Hand-over note, visit to an integrator that equips technical colleges with automation training lines

**What they need.** A bench station, with a gantry and a conveyor, that closes and labels small filled boxes. Trainees program it, wire to it and maintain it. The integrator fits it into its own line and wants 30 a year.

**The job**
- Boxes arrive from the right, sometimes queued. They are 45 mm square, 75 mm high when closed, and weigh up to 100 g.
- Lids are 45 mm square and 4 mm thick, with a 39 mm square recess 2 mm deep underneath. Closing one takes up to 50 N.
- Teachers load some lids upside down. The station must find these and remove them.
- A freshly printed label, 40 mm square, must lie wholly on the lid.
- One box every 15 s; 120 lids between refills.
- It reads each box's printed code and radio tag, and talks to the line over Ethernet.

**What it must fit**
- Neighbouring benches have tops 900 x 762 mm, 865 mm above the floor.
- The line's belts run 952 mm above the floor, centred 721 mm behind the front edge. Boxes leave to the left.
- The conveyor may overhang the top by 60 mm at each end. Overall depth is at most 1,100 mm and height 1,500 mm.
- At most 70 kg, so that two people can place it.

**Site.** Dry classroom, 230 V single phase, compressed air at no more than 0.6 MPa.

**Safety and upkeep**
- Electrical equipment to EN 60204-1.
- Emergency stop must take the force off every motion while the controller stays on, so that trainees can see what happened.
- Trainees must be able to replace the seals or bearings of the main handling motions with hand tools and standard stock items.

**Price.** Works cost of €11,000 at most, controller and printer included. Processes and suppliers are open.

**Design reasoning**

**What the brief comes down to**

The box needs five services: stop, move aside, lid, label, return. The hardest load is pressing the lid on with 50 N. The masses are tiny, so repeatable positions matter more than power. Fifteen seconds is generous.

**Design decisions**

1. **Air cylinders between fixed stops.** Ten motions each need only two positions. Electric axes would be programmable, but at an assumed €800 each they would take €8,000 of the €11,000. Cylinders also lose their force when the air is let out, which suits the emergency stop. Apart from the printer, only the belt has a motor.

2. **Two heads, spaced by the gantry's stroke.** Printer, platform and lid pick-up stand in a row at x = 222, 422 and 622 mm. One head would need a third stop and 800 mm of travel per box, 4 s at 200 mm/s. Two heads 200 mm apart on a 200 mm stroke need 400 mm, or 2 s. At the left stop one presses the lid while the other takes a label; at the right stop the label goes on while the lid head is over the next lid.

3. **Close the box beside the belt.** On the belt, a box has 2 mm of side play and a moving surface under it. A cylinder with a 130 mm stroke therefore pushes it 125 mm into an acetal nest 46 mm wide, and a suction cup on its end plate pulls it back. The nest stands on its own post, so the pressing force goes straight into the table. The cylinder reaches about 200 mm behind the top, which the depth limit allows.

4. **One twin-rod section for four jobs.** Both lifts, the transfer and the magazine shift have two 10 mm bores and 6 mm rods. At 0.5 MPa they push with 0.5 x 2 x 78.5 = 79 N and pull with 0.5 x 2 x 50.3 = 50 N. A plate ties the rods so that they cannot turn. Glands unscrew with a spanner, their bushes and the pistons' wear rings are stock items, and the seals are standard O-rings.

5. **A gantry slide that is its own cylinder.** The twin-rod type would hold the carriage plate with its two lifts, an estimated 1.4 kg, on 6 mm rods. At 200 mm from their bushes, with the wear rings 22 mm behind these, 14 N bends them 14 x 200² x (200 + 22) / (3 x 193,000 x 127) = 1.7 mm. Instead, two 10 mm stainless rods, each in halves joined by a piston, are held at both ends, and an aluminium body with two 16 mm bores travels along them on plain bushes in its glands. It pushes with 0.5 x 2 x 122.5 = 123 N; with this body the carriage weighs about 2.8 kg, and sliding friction at 0.2 needs about 5.5 N. Padded screws set both stops. The lid shuttle uses the same pistons and glands.

6. **Let the lifts stall on the box.** The lid lift travels 50 mm, and a rigid ring round its cup meets the closed box 2.5 mm before the end. The label lift meets the box halfway, presses its sprung cups in and stalls. Over the box, neither needs a height setting.

7. **Find an upside-down lid by its recess.** At full stroke the lid cup presses 1 mm into a good lid. In an upturned one it stops 1 mm above the recess floor, so no vacuum builds. A cylinder with a 30 mm stroke then pushes that lid off the track into a bin.

8. **Two lid columns that shift sideways.** One column for 120 lids would be 480 mm high. Two are 310 mm high and hold 77 each; a 50 mm shift brings either one to the track. With 154 lids of 4 g the magazine weighs about 1.4 kg, which bends the extended rods by 14 x 73² x (73 + 22) / (3 x 193,000 x 127) = 0.10 mm. The magazine's centre lies 15 mm to one side of the rods' middle, and the tilt makes this 0.31 mm. Bearing play adds to this, so the track has a lead-in 1.5 mm deep. The pusher, 3 mm thick and 0.7 mm above the floor, should meet only the lowest lid, but passes just 4 - 3.7 = 0.3 mm below the second. Sag and play use this up, so the pusher must be made thinner before release.

9. **One box at a time.** Two stoppers 57 mm apart share a valve in opposition: one bars the first box, or the other clamps the second against an anvil. A third stop holds the box in line with the nest.

10. **Belt drive.** Twenty barred boxes of 100 g at friction 0.4 drag with 8 N on the belt, and press it on the beam, which drags as much again: 16 N, or 0.37 N m on the 46 mm roller. The gear motor gives 1 N m at 60 rpm, which is 145 mm/s. The rollers are crowned to centre the belt. One pair of cheeks slides 11 mm inwards to slacken it; to change it, the rear cheeks and the units on that side also come off.

11. **Stopping safely.** The emergency stop drops a two-channel relay. This stops the belt, opens a dump valve that exhausts all cylinders, and drops a contactor ahead of the printer's socket, because the label feed would otherwise stay powered. The controller has its own supply. On the 116 mm supply rail, the power supply, contactor, relay, breaker and terminals take 40 + 17.5 + 22.5 + 18 + 16.8 = 114.8 mm. The uncovered shuttle has a 0.3 MPa regulator, which limits it to 74 N.

12. **Lines to the heads.** Eight tubes and four switch leads climb a duct on the left post and cross in an energy chain. The mains terminal blocks lie under a screwed-down clear cover.

**Making, at 30 a year**

- Frame, table, posts and beams: 6063 profile, sawn. Slots allow adjustment without drilling.
- Cylinder bodies: 6063 barrel profile with the bores drawn 0.3 mm small, then broached, burnished and hard anodised.
- Brackets: 5052 sheet, laser-cut and bent. Sheet bends need radii, and holes near a bend are drilled afterwards.
- Cheeks, end blocks, track and seat: 6061 plate, milled, where faces and bores must agree.
- Rods, pistons, glands and rollers: turned.
- Guard, supply cover and magazine: acrylic, cut and glued; the covers are bent hot.
- Bin, corner caps and interface case: printed nylon, which saves moulds.
- Bought: controller, printer, valves, small cylinders, bushes, wear rings, sensors, contactor, motor, belt, chain and ducts.

**Assembly and service**

1. Bolt the frame; fit planks, slot nuts and edges.
2. Build the conveyor aside, tension its belt and mount it.
3. Set the valves and the platform, the datum for both heads; then fit the ducts and the power supply.
4. Build the other cylinders, like the transfer cylinder on the conveyor, with bushes pressed into the glands and greased seals; tighten the end plates with their rods home.
5. Erect the gantry posts; align feeder and printer with the platform, 200 mm to either side of it.
6. Rest the slide on the posts' dowels, screw it on, hang both lifts on it and add the chain.
7. Fit the controller, console and air unit; run wires and tubes; set speeds and stops.
8. Fit the guard and load the magazine, which lifts out for filling.

**Check against the brief**

- 15 s per box: the motions take 1.3 + 1 + 1 + 1 + 1 + 0.5 + 1.3 = 7.1 s, and the way from the stopper to the nest adds 357 / 145 = 2.5 s. Each upturned lid adds 0.4 + 1.3 + 0.5 + 1 = 3.2 s for reject, shuttle, shift and second pick. Two in a row would make 16 s, so the control program has to pick lids while boxes travel. Valve delays and printing are to be tested.
- 50 N to close: 79 N before friction in seals and glands; to be tested.
- Label wholly on the lid: 2.5 mm margin each side, of which nest play takes 0.5 mm; to be tested.
- Upside-down lids: found and removed by design; reliability to be tested.
- 120 lids: met, 154.
- Code, tag and Ethernet: reader, radio head and switch are fitted. Boxes pass the first two at 145 mm/s, so reading on the move is to be tested.
- Wiring by trainees: met, with all 37 harness lines (20 inputs, 15 outputs, 24 V and 0 V) on the interface's 40 field terminals.
- Bench and belt interfaces: met, with the top 900 x 762 mm at 865 mm, and the belt at 952 mm, centred 721 mm behind the front edge.
- Overhang 60 mm: met, 50 mm left and 35 mm right.
- Depth and height: about 970 and 1,333 mm, without the enclosing guard called for under Trade-offs; to be checked with it.
- 70 kg: 57 kg by estimate, without the enclosing guard; to be weighed with it.
- 230 V and 0.6 MPa: met; the air is set to 0.5 MPa, and to 0.3 MPa for the shuttle.
- EN 60204-1 and emergency stop: provided for, with the contactor for the printer's label feed too; to be tested. The printer has to restart after each stop, and the controller waits for it. The reject cylinder's return spring keeps about 3 N, and without air the heads may sink under their own weight; the buyer is to be asked whether these two may stay.
- Seals, with hand tools and stock items: met for the six main cylinders. The four small bought ones are exchanged whole.
- Bearings, likewise: met once two drifts are supplied. The glands are made to drawing, so the rods run in stock plain bushes inside them: 6 x 8 x 6 mm, or 10 x 12 x 8 mm in the two slides. A vice presses a bush in, flush with the gland's head. Two drifts, 6.8 and 10.8 mm thick, knock worn ones out; they have to come with the station, and are not in its parts list yet. All pistons slide on stock wear rings.
- €11,000: not costed. Fixed stops, sawn profile and mould-free plastics serve it; the enclosing guard and the dies for the barrel profiles count against it.

**Trade-offs**

- The heads hang below the guard and can push a hand sideways with 123 N, or 147 N at 0.6 MPa. The lifts, the transfer and the magazine shift are open too, and push with up to 94 N. Low speed and the emergency stop are the only protection, which is too little, so this need is missed: before release, a clear guard must enclose all these motions, with a door switch that drops the safety relay. It has 13 kg and 130 mm of depth to fit into; its openings for the boxes lie under 500 mm from the nest, where ISO 13857 asks for 850 mm, so light curtains that pass only boxes must keep hands from the heads. The guard's frame, its door for lids and labels, and the places of the curtains have to be worked out.
- At 0.6 MPa the lid lift pushes back with 94 N, 43 mm behind the gantry rods. That 4 N m twists them and uses some of the 2.5 mm spare stroke; to be tested.
- The lid sensor calls only when both columns are down to three lids.
- The model does not yet have the enclosing guard with its door switch and light curtains.

design.py (build123d, millimetres) builds the pieces and their assembly, and ends with product, the parts list, where each made piece names the folder of its shop programs. Its other words: bodies: what moves as one, the first standing still; joins: how the copies of a body hold; joints: a tree, each at 0 in the pose drawn; loops: pins that close a linkage; couples: gears, screws, belts and cables; followers: pushed along until they touch; cables: drawn only; order: each copy with the way it comes from, and how far; show: about six seconds of the product at work; carries: the load of its use; yearly: how many are made in a year; spec: the ratings, loads, sizes and flows of such a product; drives: what moves each axis; tools: tool points with their payload. Part 1 of 5:

FILE: design.py
"""The origin is on the floor, under the top's front left corner."""

import math
from collections import defaultdict
from contextlib import contextmanager

from build123d import *


X, Y, Z = Vector(1, 0, 0), Vector(0, 1, 0), Vector(0, 0, 1)
CUT = Mode.SUBTRACT

# Standard sizes
PITCH = {3: 0.5, 4: 0.7, 5: 0.8, 6: 1, 8: 1.25, 10: 1.5, 12: 1, 18: 1}  # M12 and M18 are fine threads
CLEAR = {3: 3.4, 4: 4.5, 5: 5.5, 6: 6.6, 8: 9}
SINK = {3: 6.72, 4: 8.96, 5: 11.2, 8: 17.92}  # heads of ISO 10642
# Serrated washers lock the short screws of rails, console and printer stand; DIN 137 wave washers follow the creep of clamped plastic
WASHERS = {  # bore, outside, thickness as fitted
    "Lock washer M4": (4.3, 7, 0.5), "Lock washer M5": (5.3, 9, 0.6),
    "Wave washer M4": (4.3, 9, 0.5), "Wave washer M5": (5.3, 10, 0.5), "Wave washer M8": (8.4, 16, 0.5),
}
SLOT_MOUTH, SLOT_LIP, SLOT_DEPTH = 8.2, 2.5, 9  # T-slot 8
DIN_W, DIN_H = 35, 7.5  # top-hat rail, EN 60715
CONTROL_HOLE = 22.3  # IEC 60947-5-1
BEARING_ID, BEARING_OD, BEARING_W, BEARING_FIT = 10, 19, 5, 0.01  # ball bearing 6800, pressed on an m5 journal; it slides in an H7 seat

# Bench
TOP_W, TOP_D, TOP_Z, TOP_T = 900, 762, 865, 22
EDGE_W, EDGE_PORT, SLOT_PITCH = 37, 16, 43
# The top is four planks
PLANK_W, PLANK_L, PLANK_PORT = 4 * SLOT_PITCH, TOP_W - 2 * EDGE_W, 27
SLOT_Y = [EDGE_W + k * SLOT_PITCH for k in range(17)]
# Steel straps under the top tie the front and rear edges to the planks
STRAP_X, STRAP_W, STRAP_T, STRAP_Y, STRAP_SCREWS = (200, 450, 700), 30, 6, (11, 125), (EDGE_W - EDGE_PORT, SLOT_Y[1])
LEG, LEG_X, LEG_Y, LEG_Z = 35, (130, 770), (166, 616), 45
LEG_TOP, RAIL_TOP = TOP_Z - TOP_T - LEG, 150
LONG_RAIL, SHORT_RAIL = LEG_X[1] - LEG_X[0] - LEG, LEG_Y[1] - LEG_Y[0] - LEG
BEARER_Y, BEARER_L, BEARER_SLOTS = 96, 610, (2, 6, 10, 15)
ANGLE_ARM, ANGLE_T, ANGLE_R, ANGLE_W, ANGLE_HOLE = 80, 8, 20, 30, 65
CLEAT, CLEAT_T, CLEAT_W, CLEAT_HOLE = 30, 4, 28, 18
POST, CAP_T = 30, 3
CAP_PIN_D, CAP_PIN_L, CAP_PIN_LAND = 6.85, 7, 2
FOOT_T, FEEDER_FOOT, GANTRY_FOOT = 8, (-35, 35, -30, 30), (-28, 28, -25, 53)
FEEDER_FOOT_HOLES, GANTRY_FOOT_HOLES = [(-25, -SLOT_PITCH / 2), (25, SLOT_PITCH / 2)], [(-21, 0), (21, 0), (0, SLOT_PITCH)]
FOOT_PIN_D, FOOT_PIN_AT = 8, (0, 14, 0)  # a dowel stands in the post's slot, so that the post cannot turn
# Air and mains come up through a hole in the top
SERVICE_PLANK, SERVICE_X, SERVICE_Y, SERVICE_D, PLANK_SKIN = 2, 818, SLOT_Y[10] + SLOT_PITCH / 2, 16, 2.5
INLET_X, INLET_SCREW, TOP_EARTH, PANEL_EARTH, LUG_T = 826, 29, (560, SLOT_Y[9]), (370, 995), 3

GLAND_IN, GLAND_THREAD, GLAND_RELIEF, GLAND_TAP, PORT_AT, GLAND_SEAT = 14, 8, 2.5, 9.5, 16.5, 19.5
SMALL = dict(bore=10, seat=10.7, mouth=12.8, rod=6, thread=12, flats=14, flange=3, pitch=20, piston=17, stud=4, stud_l=7, end=3, drilling=2.5, bush=(8, 6))
LARGE = dict(bore=16, seat=16.7, mouth=18.8, rod=10, thread=18, flats=20, flange=4, pitch=34, piston=22, stud=6, stud_l=9, end=5, drilling=4, bush=(12, 8))  # bush: outside and length
PLAY, LEAD_IN, SEAL_LEAD, BORE_STOCK = 0.05, 0.4, 15, 0.15
STATIC_DEPTH, RUNNING_DEPTH = 1.2, 1.325  # a 1.5 cord is squeezed 20 % at rest, and 12 % where it slides
MAGNET_L, RING_MAGNET_L, BUMPER_T = 3, 5, 1
PISTON_IN = GLAND_IN + BUMPER_T
REED_LUG, REED_OFFSET = 7, 8  # from a reed switch's screw to its sensing point: along, and across
TWIN_W, TWIN_T, TWIN_MOUNT, TWIN_REED = 42, 17, 31, PISTON_IN + MAGNET_L / 2 + REED_LUG
NOSE_T, NOSE_H, NOSE_GAP, NOSE_HOLE, NOSE_RECESS = 8, 16, 4, 17, 3.2
LIFT_STROKE, TRANSFER_STROKE, STOP_STROKE, BOX_STOP_STROKE, REJECT_STROKE, CUP_STROKE = 50, 130, 20, 40, 30, 3
GANTRY = dict(length=315, wide=70, thick=28, stroke=200, gap=12, port=-1, reed=4)
SHUTTLE = dict(length=165, wide=62, thick=24, stroke=100, gap=10, port=1, reed=REED_OFFSET)
ROD_SOCKET, GANTRY_FACE_TAP = 4, 122
STOP_SCREW_L, STOP_HEAD, STOP_PAD = 14, 3, 3  # padded screws set both ends of a slide's stroke

# Gantry
GANTRY_X, GANTRY_Y, GANTRY_Z, POST_TOP = (126, 741), SLOT_Y[12], 1163, 1223
BLOCK_T, BLOCK_H, BLOCK_HOLE = 23, 100, 42
REST_PIN_D, REST_PIN_L = 5, 32  # each end block rests on a dowel in its post, which fixes the heads' height
REST_PIN_Z = GANTRY_Z - (BLOCK_H + REST_PIN_D) / 2
GANTRY_MID = sum(GANTRY_X) / 2
CARRIAGE_X = GANTRY_MID + GANTRY["stroke"] / 2
# Both lifts stall on a closed box, and so press lid and label on. The box, 45 square and 75 high with its lid
# The lid cup reaches 1 into a good lid and stays 1 above an upturned one, which its vacuum switch then reports
HEAD_Y, PICK_X, CUP_Z, LID_CUP_Z = SLOT_Y[13], 622, 1052, 1073
NEST_X = PICK_X - GANTRY["stroke"]
LID_CUP_OFFSET, LIFT_Z = 33, 1102
LIFT_X = (NEST_X, PICK_X + LID_CUP_OFFSET)
# The plate behind the slide, and the upper parts of the lifts
CARRIER_X, CARRIER_Z, CARRIER_T, CARRIER_SCREWS = (-140, 140), (-43, 38), 10, (-70, 0, 70)
CARRIER_Y = GANTRY_Y + GANTRY["thick"] / 2
LIFT_Y = CARRIER_Y + CARRIER_T + TWIN_T / 2
HEAD_Z = LIFT_Z - NOSE_GAP - NOSE_T
LABEL_BLOCK_H, LABEL_CUPS, CUP_ARM_T = 14, (9, 7), 6
# A rigid ring round the lid cup presses the lid on with 2.5 of stroke to spare, and stays 0.5 above a lid on the track
PRESS_RING, PRESS_RING_SCREWS = (30, 18, 9.5), (-12, 12)
LEVER_PIVOT, LEVER_PRESS = (58, 29, -14), 2  # on the roller valve; the label head presses its roller in so far
# The chain's upper run is straight, without its sag
LINK_PITCH, LINK_H, LINK_W, LINKS_UP, LINKS_ROUND, LINKS_BACK = 20, 18, 40, 24, 7, 2
CHAIN_X, CHAIN_Y, CHAIN_FOOT = 127, CARRIER_Y + CARRIER_T / 2, 8
CHAIN_RISE = LINK_PITCH / math.tan(math.pi / LINKS_ROUND / 2)
CHAIN_Z = GANTRY_Z + CARRIER_Z[1] + CHAIN_FOOT + LINK_H / 2 + CHAIN_RISE
CHAIN_END_X = CHAIN_X + (LINKS_UP - LINKS_BACK + 0.5) * LINK_PITCH
GUARD_X, GUARD_Z, GUARD_T, GUARD_R, STANDOFF_L, GUARD_SCREWS = (78, 768), (1134, 1333), 4, 4, 44, (1155, 1208)

# Lid feeder
LID, LID_T, LIDS, LID_Z = 45, 4, 18, 1020
BEAM_X, BEAM_Y, BEAM_Z, CROSS_BEAM_L = 625, (247, 625), 953, 115
BEAM_TOP = BEAM_Z + POST / 2
FEEDER_LEGS = [(BEAM_X + POST / 2, SLOT_Y[9] + SLOT_PITCH / 2), (BEAM_X + POST / 2, SLOT_Y[12] + SLOT_PITCH / 2), (755, SLOT_Y[10] + SLOT_PITCH / 2)]
SHIFT_X, SHIFT_Y = 670, FEEDER_LEGS[2][1]
MAG_X, MAG_Y = PICK_X + LIFT_STROKE / 2, SHIFT_Y + POST / 2
MAG_ROOM, MAG_WALL, MAG_H, MAG_FLOOR, MAG_GATE = LID + 1, 3, 310, 4, LID_T + 1.5
MAG_W, MAG_D = LIFT_STROKE + MAG_ROOM + 2 * MAG_WALL, MAG_ROOM + 2 * MAG_WALL
SEAT_W, SEAT_D, SEAT_H, SEAT_POCKET, SEAT_LEAD, SEAT_SCREWS = 112, 64, 20, (MAG_W + 0.4, MAG_D + 0.4, 3.5), 1.5, (-5, 22)
# The magazine lifts out to be filled. Its sole keeps it upright across, and a guide at each end lengthwise
SOLE_W, SOLE_T, SOLE_LEAD = 84, 10, 1
MAG_GUIDE_W, MAG_GUIDE_T, MAG_GUIDE_H, MAG_GUIDE_LEAD = 20, 4, 32, 2
# The columns are used in turn and run down together, so the one beam through both calls for lids when three are left in each
BEAM_SENSOR_HOLES, BEAM_SENSOR_DROP, BEAM_UP = (-6, 6), 10, 25
TIE_X, TIE_DROP, TIE_EYE, TIE_T = (-48, 0, 48), 8, 9, 5
RISER_T, RISER_X = 12, SHIFT_X - NOSE_GAP - NOSE_T
SHUTTLE_X, SHUTTLE_Y, PUSHER_LIFT = BEAM_X - POST / 2, 313, 0.7
SHUTTLE_Z = LID_Z + PUSHER_LIFT - SHUTTLE["thick"] / 2
SPINE_T, SPINE_SCREWS, SPINE_END_HOLE, SHUTTLE_PLATE_T = 12, (-57, -117), 8, 10
PUSHER_W, PUSHER_T, PUSHER_LEAD, PUSHER_SCREWS = 38, 3, 1, (-40, -56)
# The lid track
TRACK_X, TRACK_Y, TRACK_Z, TRACK_ARM, TRACK_SCREWS, TRACK_BORE = (-27, 29), (-59.5, 28), (-12, 4), (80, 12), (-46, 14), 9
TRACK_LEAD = 1.5  # the entry's lead-in lifts a lid from the magazine's floor, whichever way up it lies
REJECT_X, REJECT_BED, REJECT_SCREWS, REJECT_W, REJECT_EDGE, REJECT_PORT = 33, 5, (8, 38), 16, (-19, -29), (50, 0, 14)
BIN, BIN_Y, BIN_WALL, BIN_SCREWS = (110, 85, 43), 582, 3, (-22, 22)

# Conveyor and platform
BELT_Y, BELT_TOP, BELT_T, BELT_W, ROLLER_D, ROLLER_X = 721, 952, 1.5, 42, 46, (-2, 902)
ROLLER_Z = BELT_TOP - BELT_T - ROLLER_D / 2
CONVEYOR, DRIVE_GAP, IDLER_GAP = 45, 36, 26  # from each roller's axis to the beam's end
CROWN, CROWN_FLAT, BEARING_FLOAT = 0.3, 16, 0.3  # the crown centres the belt; the float takes up the beam's tolerance
CHEEK_T, CHEEK_NOSE, CHEEK_TAPS, CHEEK_TAP_Z = 8, 25, (-7, 15), -41
IDLER_CHEEK, DRIVE_CHEEK = dict(reach=55, screws=(34, 47)), dict(reach=72, screws=(49, 63))
# Two dowels set each pair of cheeks in line. They cross inside the belt's loop, between the roller and the beam's end
CHEEK_PIN_D, CHEEK_PIN_IN, CHEEK_PIN_AT = 6, 5, (22, 16.5)
# The drive roller's cheeks and their two jacks slide along the beam: 11 in, to slip the belt on, and 7 out. Clamped behind the cheeks, the
# jacks push them out by up to 5.5, to tension the belt
JACK_L, JACK_T, JACK_GAP, JACK_DROP, JACK_SCREW_L = 12, 10, 4, 15, 35
MOTOR_SHAFT_D, MOTOR_SHAFT_L, MOTOR_FLAT, MOTOR_BOSS, MOTOR_PCD = 6, 22, 2.5, 12, 31
MOTOR_GAP, MOTOR_PLATE_T, MOTOR_POSTS = 34, 4, [(15, 17), (-15, -17)]
COUPLING_D, COUPLING_L, COUPLING_AT, COUPLING_GRUBS, STUB_D, STUB_L = 20, 24, CHEEK_T + 2, (5, 19), 8, 14
DEAD_PLATE, DEAD_PLATE_T, DEAD_PLATE_SCREW = (11, 39), 1.5, 18  # carries the box over to the next station's belt
GUIDE_D, GUIDE_Z, GUIDE_GAP, GUIDE_LANE, GUIDE_PIN = 4, 958, 34, LID + 2, 10
FRONT_GUIDE_X, REAR_GUIDE_X = (-27, 925), (-50, 870)
HOLDER_W, HOLDER_T, HOLDER_STEP = 16, 13, 6
FRONT_HOLDERS, REAR_HOLDERS, STAND_X = (110, 280, 500, 722, 838), (110, 270, 697, 838), (385, 690)
SHELF_T, SHELF_W, SHELF_TOP, SHELF_HOLES, SHELF_SCREW = 4, 36, 951, (25, 49), 10
STOPPER_X, STOP_X, READER_X, RFID_X, STOPPER_Z = (752, 809), 380, 755, 565, 972
# The exit stopper bars the first box of a queue. While it lets that one go, the entry stopper clamps the second against an anvil
ANVIL_W, ANVIL_Z, ANVIL_SET_BACK = 24, (962, 982), 0.3
TONGUE_W, TONGUE_H, TONGUE_GAP = 8, 2, 13  # the anvil's tongue in the beam's T-slot 8, with a gap for the slot nut
# The box stop's finger meets the middle of the box
BOX_STOP_Y, BOX_STOP_HOLES, FINGER_L, FINGER_H, FINGER_SCREW = (37, 112), (49, 97), 24, 14, 6
PHOTOCELL_AT, PHOTOCELL_PLATE_T = Vector(25, 24, 0), 3
TRANSFER_Y, TRANSFER_SPACER, TRANSFER_SHELF_T, TRANSFER_SHELF_R = 780.5, 10, 6, 9  # the stroke goes 2 past the box's seat in the nest
PLATFORM_W, PLATFORM_Z, NEST_WALL, NEST_L, NEST_LEAD, FLOOR_LEAD = 62, (940, 990), 8, 55, (2.5, 6), 1
NEST_BORE_D, NEST_BORE_H = 17.5, 5.5  # sinks the platform's screw and washer under the nest's floor

# Printer, controls and wiring
PRINTER_X, PRINTER_W, PRINTER_TILT, PRINTER_FOOT, PRINTER_RUN = NEST_X - GANTRY["stroke"], 140, 20, (398, 890), 182
PRINTER_STAND_T, PRINTER_SCREWS, NOZZLE_Z, NOZZLE_L = 2, [(x, s) for x in (-45, 45) for s in (40, 160)], 925, 97
# The web runs level over a peel plate, and its backing turns down round the edge. The label, 40 square, goes on 1 below the raised cups,
LABEL, PEEL_T, PEEL_W, PEEL_LEG, PEEL_SCREW = 40, 1.5, 70, 26, (28, 17)
PEEL_EDGE = Vector(0, HEAD_Y - LABEL / 2, CUP_Z - 1)
PLC_POSTS, PLC_Y, PLC_X, PLC_Z, PANEL_T = ((45, 185), (410, 233)), SLOT_Y[7], 65, 1024, 5
PANEL_SCREWS = [(PLC_POSTS[0][0], 995), (PLC_POSTS[0][0], 1035), (PLC_POSTS[1][0], 995), (PLC_POSTS[1][0], 1080)]
PLC_RAIL, TOP_RAIL, FLOOR_RAIL = (63, 330, PLC_Z, (40, 290)), (12, 381, 1093, (90, 340)), (116, (15, 101))  # start, length, height, holes
PLC_H, PLC_D, PLC_WIDTHS = 147, 129, (75, 35, 25, 25, 25, 75)
DUCT_W, DUCT_H, DUCT_Y, DUCT_X, BRANCH_X = 30, 60, 213, (37, 858), (507, 672)
SIDE_DUCT_L, BRANCH_L, RISER_DUCT = 437, 172, (904, 306, 25)
# Places where fingers are broken out of the ducts
BOARD_GATE, PLC_GATE, HARNESS_GATE, SIGNAL_GATE, FUSE_GATE, SUPPLY_GATE, SIDE_GATE = 130, 280, 345, 556, 589, 616, 616
TERMINAL_X, SUPPLY_X, SUPPLY_Y, SUPPLY_W = 531, 754, 280, 40
CONTACTOR_Y, CONTACTOR_W = 320, 17.5
CONTACTOR_LEAD = CONTACTOR_Y + CONTACTOR_W / 2
RELAY_Y, RELAY_W, BREAKER_Y, BREAKER_W, MAINS_Y = 337.5, 22.5, 360, 18, 378
MAINS_POLES, MAINS_PITCH, MAINS_CLAMPS = 4, 4.2, (6, 15)  # four-wire blocks: two for earth, then neutral and line
SUPPLY_LEAD, RELAY_LEAD, BREAKER_LEAD, MAINS_LEAD = SUPPLY_Y + SUPPLY_W / 2, RELAY_Y + RELAY_W / 2, BREAKER_Y + BREAKER_W / 2, MAINS_Y + 8
COVER_X, COVER_Y, COVER_H, COVER_T, COVER_SCREWS, COVER_SLIT = (689, 818), (268, 398), 120, 3, (20, 109), (6, 34)
CONSOLE_X, CONSOLE_W, CONSOLE_T, CONSOLE_SLOPE, CONSOLE_RUN, CONSOLE_D, CONSOLE_KNEE = 577, 265, 1.5, 44, 76, 100, 3
CONSOLE_SCREWS, CONTROL_UP, CONTROL_X, SLEEVE_AT = (32, 233), 70, (37, 88, 127, 166, 205, 244), (36, 8)
CASE_AT, CASE_L, CASE_W, CASE_T = (40, 62), 254, 86, 4
CASE_SCREWS = [(8, SLOT_Y[1] - CASE_AT[1]), (CASE_L - 8, SLOT_Y[2] - CASE_AT[1])]
BOARD_AT, BOARD_L, BOARD_W, BOARD_T = (22, 8, 9), 140, 70, 1.6
BOARD_HOLES, PLUG_HOLES = [(x, y) for x in (5, BOARD_L - 5) for y in (5, BOARD_W - 5)], [(178, 14), (226, 72)]
BOARD_PLUGS, BOARD_HEADER = dict(valves=30, motor=53, dump=65, supply=77, inputs=101), (80, 26)
FIELD_POLES = [(BOARD_L / 2 + 5.5 * (k - 9.5), y) for k in range(20) for y in (4, 10.5)]
AIR_Z, AIR_Y, AIR_PLATE_T, AIR_LEG_SCREWS, AIR_UNIT_SCREWS = 705, 240, 4, (50, 75), (-14, 14)


# ---------------------------------------------------------------- features


def facing(at, way=Z, across=None):
    """A place at that point whose z points that way."""
    return Location(Plane(at, x_dir=across, z_dir=way))


def block(x0, x1, y0, y1, z0, z1, mode=Mode.ADD, r=0, axis=Axis.Z):
    """A box between these bounds, its edges along the axis rounded by r."""
    box = Solid.make_box(abs(x1 - x0), abs(y1 - y0), abs(z1 - z0), Plane((min(x0, x1), min(y0, y1), min(z0, z1))))
    add(box.fillet(r, box.edges().filter_by(axis)) if r else box, mode=mode)


def boss(d, at, way, length, mode=Mode.ADD):
    add(Solid.make_cylinder(d / 2, length, Plane(at, z_dir=way)), mode=mode)


def hole(d, points, way, depth, tap=False, blind=False, sink=0, ream=False, flat=False):
    """Holes from the points. A blind one ends in the drill's point, a tapped one two pitches under its thread; a flat one is a counterbore."""
    core = d - PITCH[d] if tap else d
    full = depth + 2 * PITCH[d] if tap and blind else depth
    cuts = []
    for point in points:
        cuts.append(Solid.make_cylinder(d / 2, depth, Plane(point, z_dir=way)))
        if full > depth:
            cuts.append(Solid.make_cylinder(core / 2, full, Plane(point, z_dir=way)))
        if blind:
            cuts.append(Solid.make_cone(core / 2, 0, 0.3 * core, Plane(Vector(point) + way * full, z_dir=way)))
        if sink:
            cuts.append(Solid.make_cone(sink / 2, d / 2, (sink - d) / 2, Plane(point, z_dir=way)))
    for cut in cuts:
        add(cut, mode=CUT)


def outline(points, radii=None):
    """A sketch through the points; radii rounds the corners that it numbers."""
    face = Face(Wire.make_polygon([Vector(*p) for p in points]))
    for k, r in (radii or {}).items():
        face = face.fillet_2d(r, [face.vertices().sort_by_distance((*points[k], 0))[0]])
    return face if face.normal_at().Z > 0 else -face


def turned(profile, mode=Mode.ADD):
    """Revolves (radius, z) about z."""
    revolve(Plane.XZ * outline(profile), Axis.Z, mode=mode)


def sheet_faces(line, t):
    """The corners of a sheet's left and right face, from the line of its middle."""
    line = [Vector(*p) for p in line]
    ways = [(b - a).normalized() for a, b in zip(line, line[1:])]
    mitres = [Z.cross(a + b) * (t / 2 / (1 + a.dot(b))) for a, b in zip([ways[0], *ways], [*ways, ways[-1]])]
    return [[tuple(p + m * side)[:2] for p, m in zip(line, mitres)] for side in (1, -1)]


def folded(line, t, r, x0, x1):
    """Sheet from x0 to x1 whose middle follows the line in (y, z), bent to the inside radius r."""
    (left, right), radii = sheet_faces(line, t), {}
    for k in range(1, len(line) - 1):
        a, b, c = (Vector(*p) for p in line[k - 1:k + 2])
        radii[k], radii[2 * len(line) - 1 - k] = (r, r + t) if (b - a).cross(c - b).Z > 0 else (r + t, r)
    extrude(Plane.YZ.offset(x0) * outline(left + right[::-1], radii), x1 - x0)


def bevel(x, y, z, size, up=1):
    """Breaks an edge that runs along x and faces +y; up is -1 for a lower edge."""
    extrude(Plane.YZ.offset(x[0]) * outline([(y - size, z), (y, z - up * size), (y, z)]), x[1] - x[0], mode=CUT)


def t_slot(half=8, depth=SLOT_DEPTH):
    """A T-slot that opens toward +y at the origin."""
    side = [(SLOT_MOUTH / 2, 1), (SLOT_MOUTH / 2, -SLOT_LIP), (half, -SLOT_LIP), (half, -5), (half + 5 - depth, -depth)]
    return outline(side + [(-x, y) for x, y in side[::-1]])


def square_section(size):
    with BuildSketch() as section:
        RectangleRounded(size, size, 3)
        with Locations(*[Rot(0, 0, a) * Pos(0, size / 2) for a in range(0, 360, 90)]):
            add(t_slot(size / 2 - 7), mode=CUT)
        Circle(3.4 if size == POST else 4.25, mode=CUT)  # core of M8 or M10
    return section.sketch


def beam_section():
    with BuildSketch() as section:
        RectangleRounded(2 * POST, POST, 3)
        for turn in (0, 180):
            with Locations(*[Rot(0, 0, turn) * at for at in (Pos(-POST / 2, POST / 2), Pos(POST / 2, POST / 2), Pos(POST, 0) * Rot(0, 0, -90))]):
                add(t_slot(), mode=CUT)
        with GridLocations(POST, 0, 2, 1):
            Circle(3.4, mode=CUT)
        RectangleRounded(9, 25, 2, mode=CUT)
    return section.sketch


def conveyor_section():
    with BuildSketch() as section:
        RectangleRounded(CONVEYOR, CONVEYOR, 1)
        with Locations(*[Rot(0, 0, a) * Pos(0, CONVEYOR / 2) for a in (90, 270)]):
            add(t_slot(), mode=CUT)
        RectangleRounded(22, 40, 2, mode=CUT)
        with GridLocations(33.5, 30.5, 2, 2):
            RectangleRounded(6.5, 9.5, 1, mode=CUT)
    return section.sketch


def plank_section():
    """Slots in both faces, and half a slot at each edge; the first chamber is narrower, for the end screw."""
    with BuildSketch() as section:
        Rectangle(PLANK_W, TOP_T, align=(Align.MIN, Align.CENTER))
        with Locations(*[Pos(k * SLOT_PITCH, 0) * Rot(0, 0, a) * Pos(0, TOP_T / 2) for k in range(5) for a in (0, 180)]):
            add(t_slot(), mode=CUT)
        with Locations(*[((k + 0.5) * SLOT_PITCH, 0) for k in (1, 2, 3)]):
            RectangleRounded(22, 17, 2, mode=CUT)
        with Locations((16, 0)):
            RectangleRounded(11, 17, 2, mode=CUT)
        with Locations((PLANK_PORT + 1.5, -6.5), (PLANK_PORT + 1.5, 6.5)):
            RectangleRounded(9, 4, 1, mode=CUT)
    return section.sketch


def edge_section():
    """x = 0 lies against the planks; the slot faces outward."""
    with BuildSketch() as section:
        add(outline([(0, -TOP_T / 2), (EDGE_W, -TOP_T / 2), (EDGE_W, TOP_T / 2), (0, TOP_T / 2)], {1: 2, 2: 2}))
        with Locations(Pos(EDGE_W, 0) * Rot(0, 0, -90)):
            add(t_slot(), mode=CUT)
        for x, w in ((7, 9), (23, 5)):
            with Locations((x, 0)):
                RectangleRounded(w, 17, 1.5, mode=CUT)
    return section.sketch


def barrel_section(wide, thick, size):
    """A cylinder's body, its two bores extruded and drawn just under size."""
    with BuildSketch() as section:
        RectangleRounded(wide, thick, 1.5)
        with GridLocations(size["pitch"], 0, 2, 1):
            Circle(size["bore"] / 2 - BORE_STOCK, mode=CUT)
    return section.sketch


def duct_lid_section():
    side = [(DUCT_W / 2, 0), (DUCT_W / 2, -6), (13.2, -6), (13.2, -4.5), (13.8, -4.5), (13.8, -1.5)]
    return outline(side + [(-x, y) for x, y in side[::-1]])


def twin_length(stroke):
    return stroke + 2 * PISTON_IN + SMALL["piston"]


def span(slide):
    """Between the end blocks of a through-rod slide."""
    return slide["length"] + 2 * slide["gap"] + slide["stroke"]


def reed_screws(slide):
    """From the middle of a slide's body: at each end of the stroke, one switch's sensing point is over the magnet."""
    magnet = (LARGE["piston"] - RING_MAGNET_L) / 2
    return [Vector(-slide["port"] * slide["wide"] / 2, slide["reed"], magnet - REED_LUG + z) for z in sides(slide["stroke"] / 2)]


def sides(half):
    return (-half, half)


# ---------------------------------------------------------------- bench


def make_leg():
    with BuildPart() as leg:
        extrude(square_section(LEG), LEG_TOP - LEG_Z)
        hole(10, [(0, 0, 0)], Z, 36, tap=True)
    return leg.part


def make_rail(length):
    with BuildPart() as rail:
        extrude(square_section(LEG), length)
    return rail.part


def make_long_rail():
    return make_rail(LONG_RAIL)


def make_short_rail():
    return make_rail(SHORT_RAIL)


def make_bearer():
    with BuildPart() as bearer:
        extrude(square_section(LEG), BEARER_L)
        screws = [(0, -LEG / 2, SLOT_Y[k] - BEARER_Y) for k in BEARER_SLOTS]
        hole(CLEAR[6], screws, Y, LEG)
        hole(12.5, screws, Y, SLOT_LIP + 1)  # through the lips, so that the washer lies on the slot's floor
    return bearer.part


ANGLE_LINE = [(ANGLE_ARM, ANGLE_T / 2), (ANGLE_T / 2, ANGLE_T / 2), (ANGLE_T / 2, ANGLE_ARM)]


def make_corner_angle():
    with BuildPart() as angle:
        folded(ANGLE_LINE, ANGLE_T, ANGLE_R, *sides(ANGLE_W / 2))
        hole(CLEAR[6], [(0, ANGLE_HOLE, 0)], Z, ANGLE_T)
        hole(CLEAR[6], [(0, 0, ANGLE_HOLE)], Y, ANGLE_T)
    return angle.part


def make_cleat():
    with BuildPart() as cleat:
        extrude(Plane.YZ * outline([(0, 0), (CLEAT, 0), (CLEAT, CLEAT_T), (CLEAT_T, CLEAT_T), (CLEAT_T, CLEAT), (0, CLEAT)]), CLEAT_W / 2, both=True)
        hole(CLEAR[5], [(0, CLEAT_HOLE, 0)], Z, CLEAT_T)
        hole(CLEAR[5], [(0, 0, CLEAT_HOLE)], Y, CLEAT_T)
    return cleat.part


def make_plank(passages=()):
    with BuildPart() as plank:
        extrude(plank_section(), PLANK_L)
        for z, way in ((0, Z), (PLANK_L, -Z)):
            hole(4, [(PLANK_PORT, 0, z)], way, 14, tap=True, blind=True)
        hole(SERVICE_D, passages, -Y, TOP_T)
    return plank.part


def make_service_plank():
    return make_plank([(SERVICE_Y - EDGE_W - SERVICE_PLANK * PLANK_W, TOP_T / 2, SERVICE_X - EDGE_W)])


def make_edge(length, screws=(), straps=()):
    with BuildPart() as edge:
        extrude(edge_section(), length)
        for z, way in ((0, Z), (length, -Z)):
            hole(4, [(EDGE_PORT, 0, z)], way, 12, tap=True, blind=True)
        hole(CLEAR[4], [(0, 0, z) for z in screws], X, EDGE_W - SLOT_DEPTH)
        hole(5, [(EDGE_PORT, TOP_T / 2, z) for z in straps], -Y, 12, tap=True, blind=True)
    return edge.part


def make_long_edge():
    return make_edge(PLANK_L, straps=[x - EDGE_W for x in STRAP_X])


def make_edge_strap():
    with BuildPart() as strap:
        block(*sides(STRAP_W / 2), *STRAP_Y, 0, STRAP_T, r=5)
        hole(CLEAR[5], [(0, y, 0) for y in STRAP_SCREWS], Z, STRAP_T)
    return strap.part


def make_side_edge():
    return make_edge(4 * PLANK_W, [k * PLANK_W + PLANK_PORT for k in range(4)])


def make_corner_cap():
    with BuildPart() as cap:
        Cylinder(EDGE_W, TOP_T, arc_size=90, align=(Align.MIN, Align.MIN, Align.CENTER))
        fillet(cap.edges().filter_by(GeomType.CIRCLE), 3)
        for at, way in (((0, EDGE_PORT, 0), X), ((EDGE_PORT, 0, 0), Y)):
            boss(CLEAR[4], at, way, 6, CUT)
            boss(7.6, Vector(at) + way * 6, way, EDGE_W, CUT)
    return cap.part


def make_post(length, tapped_top=False, tapped_foot=False, pins=()):
    with BuildPart() as post:
        extrude(square_section(POST), length)
        hole(8, [(0, 0, length)] * tapped_top, -Z, 20, tap=True)
        hole(8, [(0, 0, 0)] * tapped_foot, Z, 20, tap=True)
        hole(REST_PIN_D, [(SLOT_DEPTH - POST / 2, 0, z) for z in pins], X, POST - 2 * SLOT_DEPTH, ream=True)
    return post.part


def make_post_foot(plan, screws):
    with BuildPart() as plate:
        block(*plan, 0, FOOT_T, r=4)
        hole(CLEAR[5], [(x, y, FOOT_T) for x, y in screws], -Z, FOOT_T)
        hole(CLEAR[8], [(0, 0, 0)], Z, FOOT_T, sink=SINK[8])
        hole(FOOT_PIN_D, [Z * FOOT_T + FOOT_PIN_AT], -Z, FOOT_T, ream=True, sink=FOOT_PIN_D + 2 * LEAD_IN)
    return plate.part


# ---------------------------------------------------------------- cylinders


def barrel_bore(size, length):
    """Radius and z of a bore, with a lead-in for the piston's seal from each gland seat."""
    seat, bore = size["seat"] / 2, size["bore"] / 2
    inner = round(GLAND_SEAT + (seat - bore) / math.tan(math.radians(SEAL_LEAD)), 1)
    return [(seat, GLAND_SEAT), (bore, inner), (bore, length - inner), (seat, length - GLAND_SEAT)]


def bore_barrel(length, wide, size, port):
    """Two bores along z, each broached and burnished right through. At each end an M5 port links both, in the gland seats, which are wider than a piston's seal."""
    for x in sides(size["pitch"] / 2):
        bore = outline([(0, GLAND_SEAT), *barrel_bore(size, length), (0, length - GLAND_SEAT)])
        revolve(Pos(x, 0, 0) * Plane.XZ.location * bore, Axis((x, 0, 0), Z), mode=CUT)
    for z, way in ((0, Z), (length, -Z)):
        mouths = [(x, 0, z) for x in sides(size["pitch"] / 2)]
        hole(size["thread"], mouths, way, GLAND_TAP, tap=True, blind=True)
        hole(size["seat"], mouths, way, GLAND_SEAT, ream=True, blind=True)
        hole(size["mouth"], mouths, way, GLAND_RELIEF + 0.5, ream=True, blind=True, sink=size["mouth"] + 2 * LEAD_IN)
    ports = [(port * wide / 2, 0, z) for z in (PORT_AT, length - PORT_AT)]
    hole(size["drilling"], ports, X * -port, (wide + size["pitch"]) / 2)
    hole(5, ports, X * -port, (wide - size["pitch"]) / 2 - 2.5, tap=True)


def make_twin_body(stroke):
    """Lies along z, and its rods come out at the far end."""
    length = twin_length(stroke)
    with BuildPart() as body:
        extrude(barrel_section(TWIN_W, TWIN_T, SMALL), length)
        bore_barrel(length, TWIN_W, SMALL, 1)
        hole(CLEAR[4], [(0, TWIN_T / 2, z) for z in (TWIN_MOUNT, length - TWIN_MOUNT)], -Y, TWIN_T)
        hole(3, [(0, TWIN_T / 2, z) for z in (TWIN_REED, length - TWIN_REED)], -Y, 7, tap=True, blind=True)
    return body.part


def make_short_cylinder_body():
    return make_twin_body(LIFT_STROKE)


def make_transfer_cylinder_body():
    return make_twin_body(TRANSFER_STROKE)


def make_slide_body(slide, face, taps, thread, spare_taps=()):
    length, wide, thick = slide["length"], slide["wide"], slide["thick"]
    with BuildPart() as body:
        extrude(barrel_section(wide, thick, LARGE), length)
        bore_barrel(length, wide, LARGE, slide["port"])
        hole(3, [at + Z * (length / 2) for at in reed_screws(slide)], X * slide["port"], 6, tap=True, blind=True)
        hole(thread, [(0, face * thick / 2, length / 2 + z) for z in taps], Y * -face, 12, tap=True, blind=True)
        hole(thread, [(0, -face * thick / 2, length / 2 + z) for z in spare_taps], Y * face, 8, tap=True, blind=True, sink=thread + 2)
    return body.part


def make_gantry_cylinder_body():
    return make_slide_body(GANTRY, -1, CARRIER_SCREWS, 5, sides(GANTRY_FACE_TAP))


def make_shuttle_cylinder_body():
    return make_slide_body(SHUTTLE, 1, PUSHER_SCREWS, 4)


def gland_grooves(size):
    """Diameter, start and width of the static seal's groove, which is also the thread's relief, and of the rod seal's groove."""
    return (size["mouth"] - 2 * STATIC_DEPTH, 0, GLAND_RELIEF), (size["rod"] + 2 * RUNNING_DEPTH, size["bush"][1] - size["flange"], 2)


def gland_profile(size):
    thread, spigot = size["thread"] / 2, (size["seat"] - PLAY) / 2
    return [(spigot - 0.3, GLAND_IN), (spigot, GLAND_IN - 0.3), (spigot, GLAND_THREAD), (thread, GLAND_THREAD + spigot - thread), (thread, 0)]


def groove(d, start, width, outside):
    turned([(d / 2, start), (outside / 2, start), (outside / 2, start + width), (d / 2, start + width)], CUT)


def make_gland(size, bored=True):
    """Screws into the body along +z. A stock bush in its head is the rod's bearing, and closes the rod seal's groove. Its static seal lies under
    the head, and never passes the body's thread."""
    static, wiper = gland_grooves(size)
    with BuildPart() as gland:
        with BuildSketch():
            RegularPolygon(size["flats"] / 2, 6, major_radius=False)
        extrude(amount=-size["flange"])
        turned([(0, GLAND_IN), *gland_profile(size), (0, 0)])
        groove(*static, size["thread"] + 1)
        if bored:
            boss(size["rod"] + 1, (0, 0, GLAND_IN), -Z, GLAND_IN + size["flange"], CUT)  # a drift goes through, to knock out a worn bush
            outside, length = size["bush"]
            hole(outside, [(0, 0, -size["flange"])], Z, length, ream=True, sink=outside + 2 * LEAD_IN)
            groove(*wiper, size["rod"])
    return gland.part


def make_small_gland():
    return make_gland(SMALL)


def make_large_gland():
    return make_gland(LARGE)


def make_end_plug():
    return make_gland(SMALL, bored=False)


SMALL_PISTON = [(4, 17), (4.3, 16.7), (4.3, 12.5), (4.55, 12.5), (4.85, 12.2), (4.85, 4.8), (4.55, 4.5), (4.3, 4.5), (4.3, 0.3), (4, 0)]
LARGE_PISTON = [(5.2, 22), (5.475, 21.7), (5.475, 17), (7.55, 17), (7.85, 16.7), (7.85, 3.3), (7.55, 3), (7.3, 3), (7.3, 0.3), (7, 0)]
SMALL_PISTON_GROOVE, LARGE_PISTON_GROOVE, MAGNET_POCKET = (SMALL["bore"] - 2 * RUNNING_DEPTH, 5.8, 2), (12.45, 6, 2.5), (6.05, MAGNET_L)
WEAR_GROOVE, WEAR_RING_W = (14, 10.85, 4.15), 4  # the pistons run on their wear rings, clear of the bore
SMALL_WEAR_GROOVE, SMALL_WEAR_W = (6.9, 8.6, 2.5), 2.4


def make_small_piston():
    with BuildPart() as piston:
        turned([(0, SMALL["piston"]), *SMALL_PISTON, (0, 0)])
        groove(*SMALL_PISTON_GROOVE, SMALL["thread"])
        groove(*SMALL_WEAR_GROOVE, SMALL["thread"])
        hole(SMALL["stud"], [(0, 0, SMALL["piston"])], -Z, 8.5, tap=True, blind=True)
        boss(MAGNET_POCKET[0], (0, 0, 0), Z, MAGNET_POCKET[1], CUT)
    return piston.part


def make_large_piston():
    with BuildPart() as piston:
        turned([(0, LARGE["piston"]), *LARGE_PISTON, (0, 0)])
        groove(*LARGE_PISTON_GROOVE, LARGE["thread"])
        groove(*WEAR_GROOVE, LARGE["thread"])
        hole(LARGE["stud"], [(0, 0, LARGE["piston"])], -Z, LARGE["piston"], tap=True)
    return piston.part


def stud_profile(thread, stud, d, length):
    """A stud below z = 0 on a rod above it, whose end tapers for the rod seal."""
    return [(thread / 2 - 0.6, -stud), (thread / 2, 0.6 - stud), (thread / 2, 0), (d / 2 - 0.3, 0), (d / 2, 0.3), (d / 2, length - 1.5),
        (d / 2 - 0.5, length)]


def stud_relief(thread):
    return thread - 1.4 * PITCH[thread], -2, 2


def make_studded(thread, stud, d, length, end):
    with BuildPart() as rod:
        turned([(0, -stud), *stud_profile(thread, stud, d, length), (0, length)])
        groove(*stud_relief(thread), thread + 1)
        hole(end, [(0, 0, length)], -Z, 2 * end + 3, tap=True, blind=True)
    return rod.part


def rod_sizes(size, length):
    return size["stud"], size["stud_l"], size["rod"], length, size["end"]


SHORT_ROD, TRANSFER_ROD = (rod_sizes(SMALL, stroke + PISTON_IN + NOSE_GAP) for stroke in (LIFT_STROKE, TRANSFER_STROKE))
GANTRY_ROD, SHUTTLE_ROD = (rod_sizes(LARGE, (span(slide) - LARGE["piston"]) / 2 + ROD_SOCKET) for slide in (GANTRY, SHUTTLE))
STANDOFF = (5, 8, 10, STANDOFF_L, 4)


def make_short_piston_rod():
    return make_studded(*SHORT_ROD)


def make_transfer_piston_rod():
    return make_studded(*TRANSFER_ROD)


def make_gantry_piston_rod():
    return make_studded(*GANTRY_ROD)


def make_shuttle_piston_rod():
    return make_studded(*SHUTTLE_ROD)


def make_rod_plate():
    """Ties the two rods of a twin-rod cylinder, so that they cannot turn. The screws float in their holes, and are tightened with the rods in."""
    rods = [(x, 0, NOSE_T) for x in sides(SMALL["pitch"] / 2)]
    with BuildPart() as plate:
        block(*sides(TWIN_W / 2), *sides(NOSE_H / 2), 0, NOSE_T, r=1.5)
        hole(CLEAR[3], rods, -Z, NOSE_T)
        hole(6.5, rods, -Z, NOSE_RECESS, flat=True)
        hole(3, [(x, 0, NOSE_T) for x in sides(NOSE_HOLE)], -Z, NOSE_T, tap=True)
        hole(5, [(0, 0, NOSE_T)], -Z, NOSE_T, tap=True)
    return plate.part


def rod_sockets(thick):
    centres = sides(LARGE["pitch"] / 2)
    hole(LARGE["rod"] + 0.1, [(x, 0, 0) for x in centres], Z, ROD_SOCKET, flat=True, sink=LARGE["rod"] + 0.1 + 2 * LEAD_IN)
    hole(CLEAR[5], [(x, 0, thick) for x in centres], -Z, thick, sink=SINK[5])
    hole(5, [(0, 0, 0)], Z, min(thick, STOP_SCREW_L), tap=True, blind=thick > STOP_SCREW_L)


# ---------------------------------------------------------------- gantry


GANTRY_POST_L, GANTRY_POST_PINS = POST_TOP - TOP_Z - FOOT_T, [REST_PIN_Z - TOP_Z - FOOT_T]


def make_gantry_foot():
    return make_post_foot(GANTRY_FOOT, GANTRY_FOOT_HOLES)


def make_left_gantry_post():
    return make_post(GANTRY_POST_L, tapped_top=True, tapped_foot=True, pins=GANTRY_POST_PINS)


def make_right_gantry_post():
    return make_post(GANTRY_POST_L, tapped_foot=True, pins=GANTRY_POST_PINS)


def make_end_block():
    with BuildPart() as end:
        block(*sides(BLOCK_H / 2), *sides(GANTRY["thick"] / 2), 0, BLOCK_T, r=2)
        rod_sockets(BLOCK_T)
        hole(CLEAR[5], [(x, 0, BLOCK_T) for x in sides(BLOCK_HOLE)], -Z, BLOCK_T)
    return end.part


def make_carriage_plate():
    """Lies in the gantry's plane, with y up and z toward the front."""
    lifts = [(x - CARRIAGE_X, LIFT_Z - GANTRY_Z + up, CARRIER_T) for x in LIFT_X for up in (TWIN_MOUNT, twin_length(LIFT_STROKE) - TWIN_MOUNT)]
    with BuildPart() as plate:
        block(*CARRIER_X, *CARRIER_Z, 0, CARRIER_T, r=4)
        hole(CLEAR[5], [(x, 0, CARRIER_T) for x in CARRIER_SCREWS], -Z, CARRIER_T)
        hole(4, lifts, -Z, CARRIER_T, tap=True)
        hole(4, [(CHAIN_END_X - CARRIAGE_X, CARRIER_Z[1], CARRIER_T / 2)], -Y, 12, tap=True, blind=True)
    return plate.part


LABEL_BLOCK_Y, LABEL_PORT = (-NOSE_H / 2, 30), (TWIN_W / 2, HEAD_Y - LIFT_Y, 9)


def make_label_head():
    """Hangs under its lift's plate. From the port in its side, two plugged galleries lead the vacuum to four cups."""
    across, along = LABEL_CUPS
    with BuildPart() as head:
        block(*sides(TWIN_W / 2), *LABEL_BLOCK_Y, 0, LABEL_BLOCK_H, r=2)
        hole(CLEAR[3], [(x, 0, 0) for x in sides(NOSE_HOLE)], Z, LABEL_BLOCK_H)
        hole(5, [(x, HEAD_Y - LIFT_Y + y, 0) for x in sides(across) for y in sides(along)], Z, 6, tap=True, blind=True)
        ports = [(x, LABEL_BLOCK_Y[1], 9) for x in sides(across)]
        for points, way, depth in ((ports, -Y, 28), ([LABEL_PORT], -X, TWIN_W / 2 + across)):
            hole(2.5, points, way, depth, blind=True)
            hole(5, points, way, 6.5, tap=True, blind=True)
    return head.part


LID_CUP_AT = Vector(-LID_CUP_OFFSET, HEAD_Y - LIFT_Y, 0)
PRESS_RING_HOLES = [LID_CUP_AT + (0, y, CUP_ARM_T) for y in PRESS_RING_SCREWS]


def make_lid_cup_arm():
    with BuildPart() as arm:
        block(LID_CUP_AT.X - PRESS_RING[0] / 2, TWIN_W / 2, -NOSE_H / 2, LID_CUP_AT.Y + 17, 0, CUP_ARM_T, r=4)
        hole(CLEAR[3], [(x, 0, CUP_ARM_T) for x in sides(NOSE_HOLE)] + PRESS_RING_HOLES, -Z, CUP_ARM_T)
        hole(8, [LID_CUP_AT + Z * CUP_ARM_T], -Z, CUP_ARM_T, tap=True)
    return arm.part


def make_press_ring():
    """z = 0 lies on the arm."""
    with BuildPart() as ring:
        add(make_spacer(*PRESS_RING))
        hole(3, [(0, y, 0) for y in PRESS_RING_SCREWS], Z, PRESS_RING[2], tap=True)
    return ring.part


CHAIN_STAND_H = CHAIN_Z - LINK_H / 2 - CHAIN_FOOT - POST_TOP
CHAIN_STAND_LINE = [(18, 1.5), (-16.5, 1.5), (-16.5, CHAIN_STAND_H - 1.5), (22, CHAIN_STAND_H - 1.5)]
CHAIN_STAND_X = (-32, 12)


def make_chain_stand():
    """y runs along the gantry."""
    with BuildPart() as stand:
        folded(CHAIN_STAND_LINE, 3, 3, *CHAIN_STAND_X)
        hole(CLEAR[8], [(0, 0, 0)], Z, 3)
        hole(CLEAR[8], [(0, 0, CHAIN_STAND_H)], -Z, 3)  # for the key
        hole(CLEAR[4], [(GANTRY_Y - CHAIN_Y, CHAIN_X + LINK_PITCH / 2 - GANTRY_X[0], CHAIN_STAND_H)], -Z, 3)
    return stand.part


def make_guard_standoff():
    return make_studded(*STANDOFF)


GUARD_Y, GUARD_H = (-POST / 2, POST / 2 + STANDOFF_L), GUARD_Z[1] - GUARD_Z[0]
GUARD_LINE = [(GUARD_Y[0] - GUARD_T / 2, 0), (GUARD_Y[0] - GUARD_T / 2, GUARD_H - GUARD_T / 2), (GUARD_Y[1] + GUARD_T / 2, GUARD_H - GUARD_T / 2),
    (GUARD_Y[1] + GUARD_T / 2, 0)]


def make_guard():
    """Its holes are one size up, because acrylic grows more with heat than the gantry."""
    with BuildPart() as guard:
        folded(GUARD_LINE, GUARD_T, GUARD_R, 0, GUARD_X[1] - GUARD_X[0])
        for y, way, thread in ((GUARD_Y[0], -Y, 5), (GUARD_Y[1], Y, 4)):
            hole(CLEAR[thread + 1], [(x - GUARD_X[0], y, z - GUARD_Z[0]) for x in GANTRY_X for z in GUARD_SCREWS], way, GUARD_T)
    return guard.part


def make_guard_end():
    with BuildPart() as end:
        extrude(outline([(GUARD_Y[0], 0), (GUARD_Y[1], 0), (GUARD_Y[1], GUARD_H - GUARD_T), (GUARD_Y[0], GUARD_H - GUARD_T)],
            {2: GUARD_R, 3: GUARD_R}), GUARD_T)
    return end.part


# ---------------------------------------------------------------- lid feeder

FEEDER_LEG_L = BEAM_Z - POST / 2 - TOP_Z - FOOT_T

def make_foot_plate():
    return make_post_foot(FEEDER_FOOT, FEEDER_FOOT_HOLES)


def make_feeder_leg():
    return make_post(FEEDER_LEG_L, True, True)


def make_beam(length, legs):
    with BuildPart() as beam:
        extrude(beam_section(), length)
        hole(CLEAR[8], [(-POST / 2, POST / 2, z) for z in legs], -Y, POST, sink=SINK[8])
    return beam.part


def make_feeder_beam():
    return make_beam(BEAM_Y[1] - BEAM_Y[0], [y - BEAM_Y[0] for _, y in FEEDER_LEGS[:2]])


def make_cross_beam():
    return make_beam(CROSS_BEAM_L, [FEEDER_LEGS[2][0] - BEAM_X - POST])


SPINE_DROP = SHUTTLE_Z - BEAM_TOP - SPINE_T / 2


def make_shuttle_spine():
    half = span(SHUTTLE) / 2
    with BuildPart() as spine:
        Box(POST, SPINE_T, 2 * half)
        hole(CLEAR[5], [(0, SPINE_T / 2, z) for z in SPINE_SCREWS], -Y, SPINE_T)
        for end in (-1, 1):
            hole(4, [(x, 0, end * half) for x in sides(SPINE_END_HOLE)], Z * -end, 12, tap=True, blind=True)
    return spine.part


def make_shuttle_end_plate():
    side = [(SHUTTLE["wide"] / 2, 9), (SHUTTLE["wide"] / 2, -11), (POST / 2, -11), (POST / 2, -SPINE_DROP - 5.5)]
    with BuildPart() as plate:
        extrude(outline(side + [(-x, y) for x, y in side[::-1]], {2: 6, 5: 6}), SHUTTLE_PLATE_T)
        rod_sockets(SHUTTLE_PLATE_T)
        hole(CLEAR[4], [(x, -SPINE_DROP, SHUTTLE_PLATE_T) for x in sides(SPINE_END_HOLE)], -Z, SHUTTLE_PLATE_T, sink=SINK[4])
    return plate.part


PUSHER_X, PUSHER_TIP = [PICK_X - SHUTTLE_X + x for x in sides(PUSHER_W / 2)], HEAD_Y - LID / 2 - SHUTTLE["stroke"]
PUSHER_HOLES = [Vector(0, SHUTTLE_Y - SHUTTLE["stroke"] / 2 - z - PUSHER_TIP, PUSHER_T) for z in PUSHER_SCREWS]


def make_pusher():
    """Thinner than one lid. Its tip is at y = 0, and is bevelled so that it rides up on a step."""
    with BuildPart() as pusher:
        block(*PUSHER_X, PUSHER_HOLES[0].Y - 8, 0, 0, PUSHER_T, r=2)
        bevel(PUSHER_X, 0, 0, PUSHER_LEAD, -1)
        hole(CLEAR[4], PUSHER_HOLES, -Z, PUSHER_T)
    return pusher.part


RISER_H = LID_Z - SEAT_H - BEAM_TOP - TWIN_T / 2


def make_seat_riser():
    """Stands on the shift cylinder's plate, with y up."""
    with BuildPart() as riser:
        block(-30, TWIN_W / 2, -7.5, RISER_H, 0, RISER_T, r=1.5)
        hole(CLEAR[3], [(x, 0, RISER_T) for x in sides(NOSE_HOLE)], -Z, RISER_T)
        hole(4, [(-y, RISER_H, RISER_T / 2) for y in SEAT_SCREWS], -Y, 10, tap=True, blind=True)
    return riser.part


SEAT_WELL = MAG_FLOOR + SOLE_T + 1
SEAT_HOLES = [(RISER_X - RISER_T / 2 - MAG_X, SHIFT_Y - MAG_Y + y, -SEAT_WELL) for y in SEAT_SCREWS]
SEAT_POCKETS = [(sides(wide / 2), sides(SEAT_POCKET[1] / 2), -deep) for wide, deep in ((SEAT_POCKET[0], MAG_FLOOR), (SOLE_W + 8, SEAT_WELL))]
TIE_HOLES = [(x, -SEAT_D / 2, -TIE_DROP) for x in TIE_X]


def make_magazine_seat():
    with BuildPart() as seat:
        block(*sides(SEAT_W / 2), *sides(SEAT_D / 2), -SEAT_H, 0, r=3)
        for x, y, floor in SEAT_POCKETS:
            block(*x, *y, floor, 0, CUT, r=SEAT_POCKET[2])
        chamfer(seat.faces().sort_by(Axis.Z)[-1].inner_wires()[0].edges(), SEAT_LEAD)
        hole(CLEAR[4], SEAT_HOLES, -Z, SEAT_H - SEAT_WELL, sink=SINK[4])
        hole(3, TIE_HOLES, Y, 7, tap=True, blind=True)
        for end in (-1, 1):
            hole(3, [(end * SEAT_W / 2, y, -BEAM_SENSOR_DROP) for y in BEAM_SENSOR_HOLES], X * -end, 7, tap=True, blind=True)
    return seat.part


MAG_GUIDE_TOP, MAG_GUIDE_FACE = BEAM_SENSOR_DROP + MAG_GUIDE_H, MAG_GUIDE_T + (SEAT_W - SEAT_POCKET[0]) / 2
MAG_GUIDE_POCKET = (sides(MAG_GUIDE_W / 2 + 5), (-12, BEAM_SENSOR_DROP), MAG_GUIDE_T)


def make_magazine_guide():
    """The beam sensor lies on z = 0, and y is up; the step rests on the seat's rim."""
    across, up, floor = MAG_GUIDE_POCKET
    with BuildPart() as guide:
        block(*sides(MAG_GUIDE_W / 2), -6, MAG_GUIDE_TOP, 0, MAG_GUIDE_FACE, r=1.5)
        block(*across, *up, floor, MAG_GUIDE_FACE, CUT)
        bevel(sides(MAG_GUIDE_W / 2), MAG_GUIDE_TOP, MAG_GUIDE_FACE, MAG_GUIDE_LEAD)
        hole(CLEAR[3], [(x, 0, MAG_GUIDE_T) for x in BEAM_SENSOR_HOLES], -Z, MAG_GUIDE_T)
        hole(6, [(0, BEAM_UP, MAG_GUIDE_FACE)], -Z, MAG_GUIDE_FACE)
    return guide.part


def make_magazine_floor():
    """Lies with its sole up. It is milled to thickness, so that it is flush with the seat whatever the sheet."""
    with BuildPart() as floor:
        block(*sides(MAG_W / 2), *sides(MAG_D / 2), 0, MAG_FLOOR, r=4)
        block(*sides(SOLE_W / 2), *sides(MAG_D / 2), MAG_FLOOR, MAG_FLOOR + SOLE_T)
        chamfer(floor.edges().group_by(Axis.Z)[-1], SOLE_LEAD)
    return floor.part


def make_magazine_face():
    """Each column has a gate one lid high, and two sight slots."""
    with BuildPart() as face:
        with BuildSketch():
            Rectangle(MAG_W, MAG_H, align=(Align.CENTER, Align.MIN))
            with GridLocations(LIFT_STROKE, 0, 2, 1):
                Rectangle(MAG_ROOM, 2 * MAG_GATE, mode=CUT)
                with Locations((-9, 157), (9, 157)):
                    SlotOverall(266, 4, rotation=90, mode=CUT)
        extrude(amount=MAG_WALL)
    return face.part


def make_magazine_wall(thick=MAG_WALL):
    with BuildPart() as wall:
        block(*sides(MAG_ROOM / 2), 0, MAG_H, 0, thick)
    return wall.part


def make_magazine_divider():
    return make_magazine_wall(LIFT_STROKE - MAG_ROOM)


TRACK_ROOM, TRACK_BEVEL = MAG_ROOM / 2, TRACK_Z[1] + TRACK_LEAD
TRACK_POCKETS = [  # x, y and floor: the lids' way, the reject gate and the reject cylinder's bed
    (sides(TRACK_ROOM), (TRACK_Y[0] - 10, TRACK_ROOM), 0),
    ((TRACK_X[0] - 10, 0), sides(TRACK_ROOM), 0),
    ((0, REJECT_X + 10), sides(REJECT_W / 2 + 0.5), 0),
    ((TRACK_X[1], TRACK_ARM[0] + 10), sides(REJECT_W / 2 + 0.5), -REJECT_BED),
]


def make_lid_track():
    """Its origin is under the lid at the pick point. A rejected lid's middle ends 9.5 past the cut-back edge. The piece is"""
    (left, right), (front, rear), (reach, half), (edge, gate) = TRACK_X, TRACK_Y, TRACK_ARM, REJECT_EDGE
    with BuildPart() as track:
        plan = [(left, front), (right, front), (right, -half), (reach, -half), (reach, half), (right, half), (right, rear)]
        plan += [(edge, rear), (edge, gate), (left, gate)]
        extrude(Plane.XY.offset(TRACK_Z[0]) * outline(plan, {2: 6, 5: 6, 8: 6}), TRACK_Z[1] - TRACK_Z[0])
        chamfer(track.edges().group_by(Axis.Z)[-1].sort_by(Axis.Y)[0], TRACK_BEVEL)
        for x, y, floor in TRACK_POCKETS:
            block(*x, *y, floor, TRACK_Z[1], CUT, r=3.5)
        screws = [(SHUTTLE_X - PICK_X, y, 0) for y in TRACK_SCREWS]
        hole(CLEAR[5], screws, -Z, -TRACK_Z[0])
        hole(9.5, screws, -Z, TRACK_BORE, flat=True)
        hole(CLEAR[3], [(REJECT_X + x, 0, -REJECT_BED) for x in REJECT_SCREWS], -Z, -TRACK_Z[0] - REJECT_BED)
    return track.part


TRACK_SPACER, CYLINDER_SPACER = (12, CLEAR[5], LID_Z + TRACK_Z[0] - BEAM_TOP), (12, CLEAR[4], TRANSFER_SPACER)


def make_spacer(d, bore, length):
    with BuildPart() as spacer:
        turned([(bore / 2, 0), (d / 2, 0), (d / 2, length - 0.3), (d / 2 - 0.3, length), (bore / 2, length)])
    return spacer.part


def make_track_spacer():
    return make_spacer(*TRACK_SPACER)


def make_cylinder_spacer():
    return make_spacer(*CYLINDER_SPACER)


def make_reject_bin():
    """Hangs on the beam's side; the far wall has holes for the key."""
    long, wide, high = BIN
    with BuildPart() as tray:
        block(-long, 0, *sides(wide / 2), POST / 2 - high, POST / 2, r=5)
        block(BIN_WALL - long, -BIN_WALL, *sides(wide / 2 - BIN_WALL), POST / 2 - high + BIN_WALL, POST / 2, CUT, r=2)
        hole(CLEAR[5], [(0, y, 0) for y in BIN_SCREWS], -X, long)
    return tray.part


# ---------------------------------------------------------------- conveyor and platform

CONVEYOR_L = ROLLER_X[1] - ROLLER_X[0] - DRIVE_GAP - IDLER_GAP


def make_conveyor_beam():
    with BuildPart() as beam:
        extrude(conveyor_section(), CONVEYOR_L)
    return beam.part


def cheek_pins(hand, z=0):
    return [(-hand * CHEEK_PIN_AT[0], y, z) for y in sides(CHEEK_PIN_AT[1])]
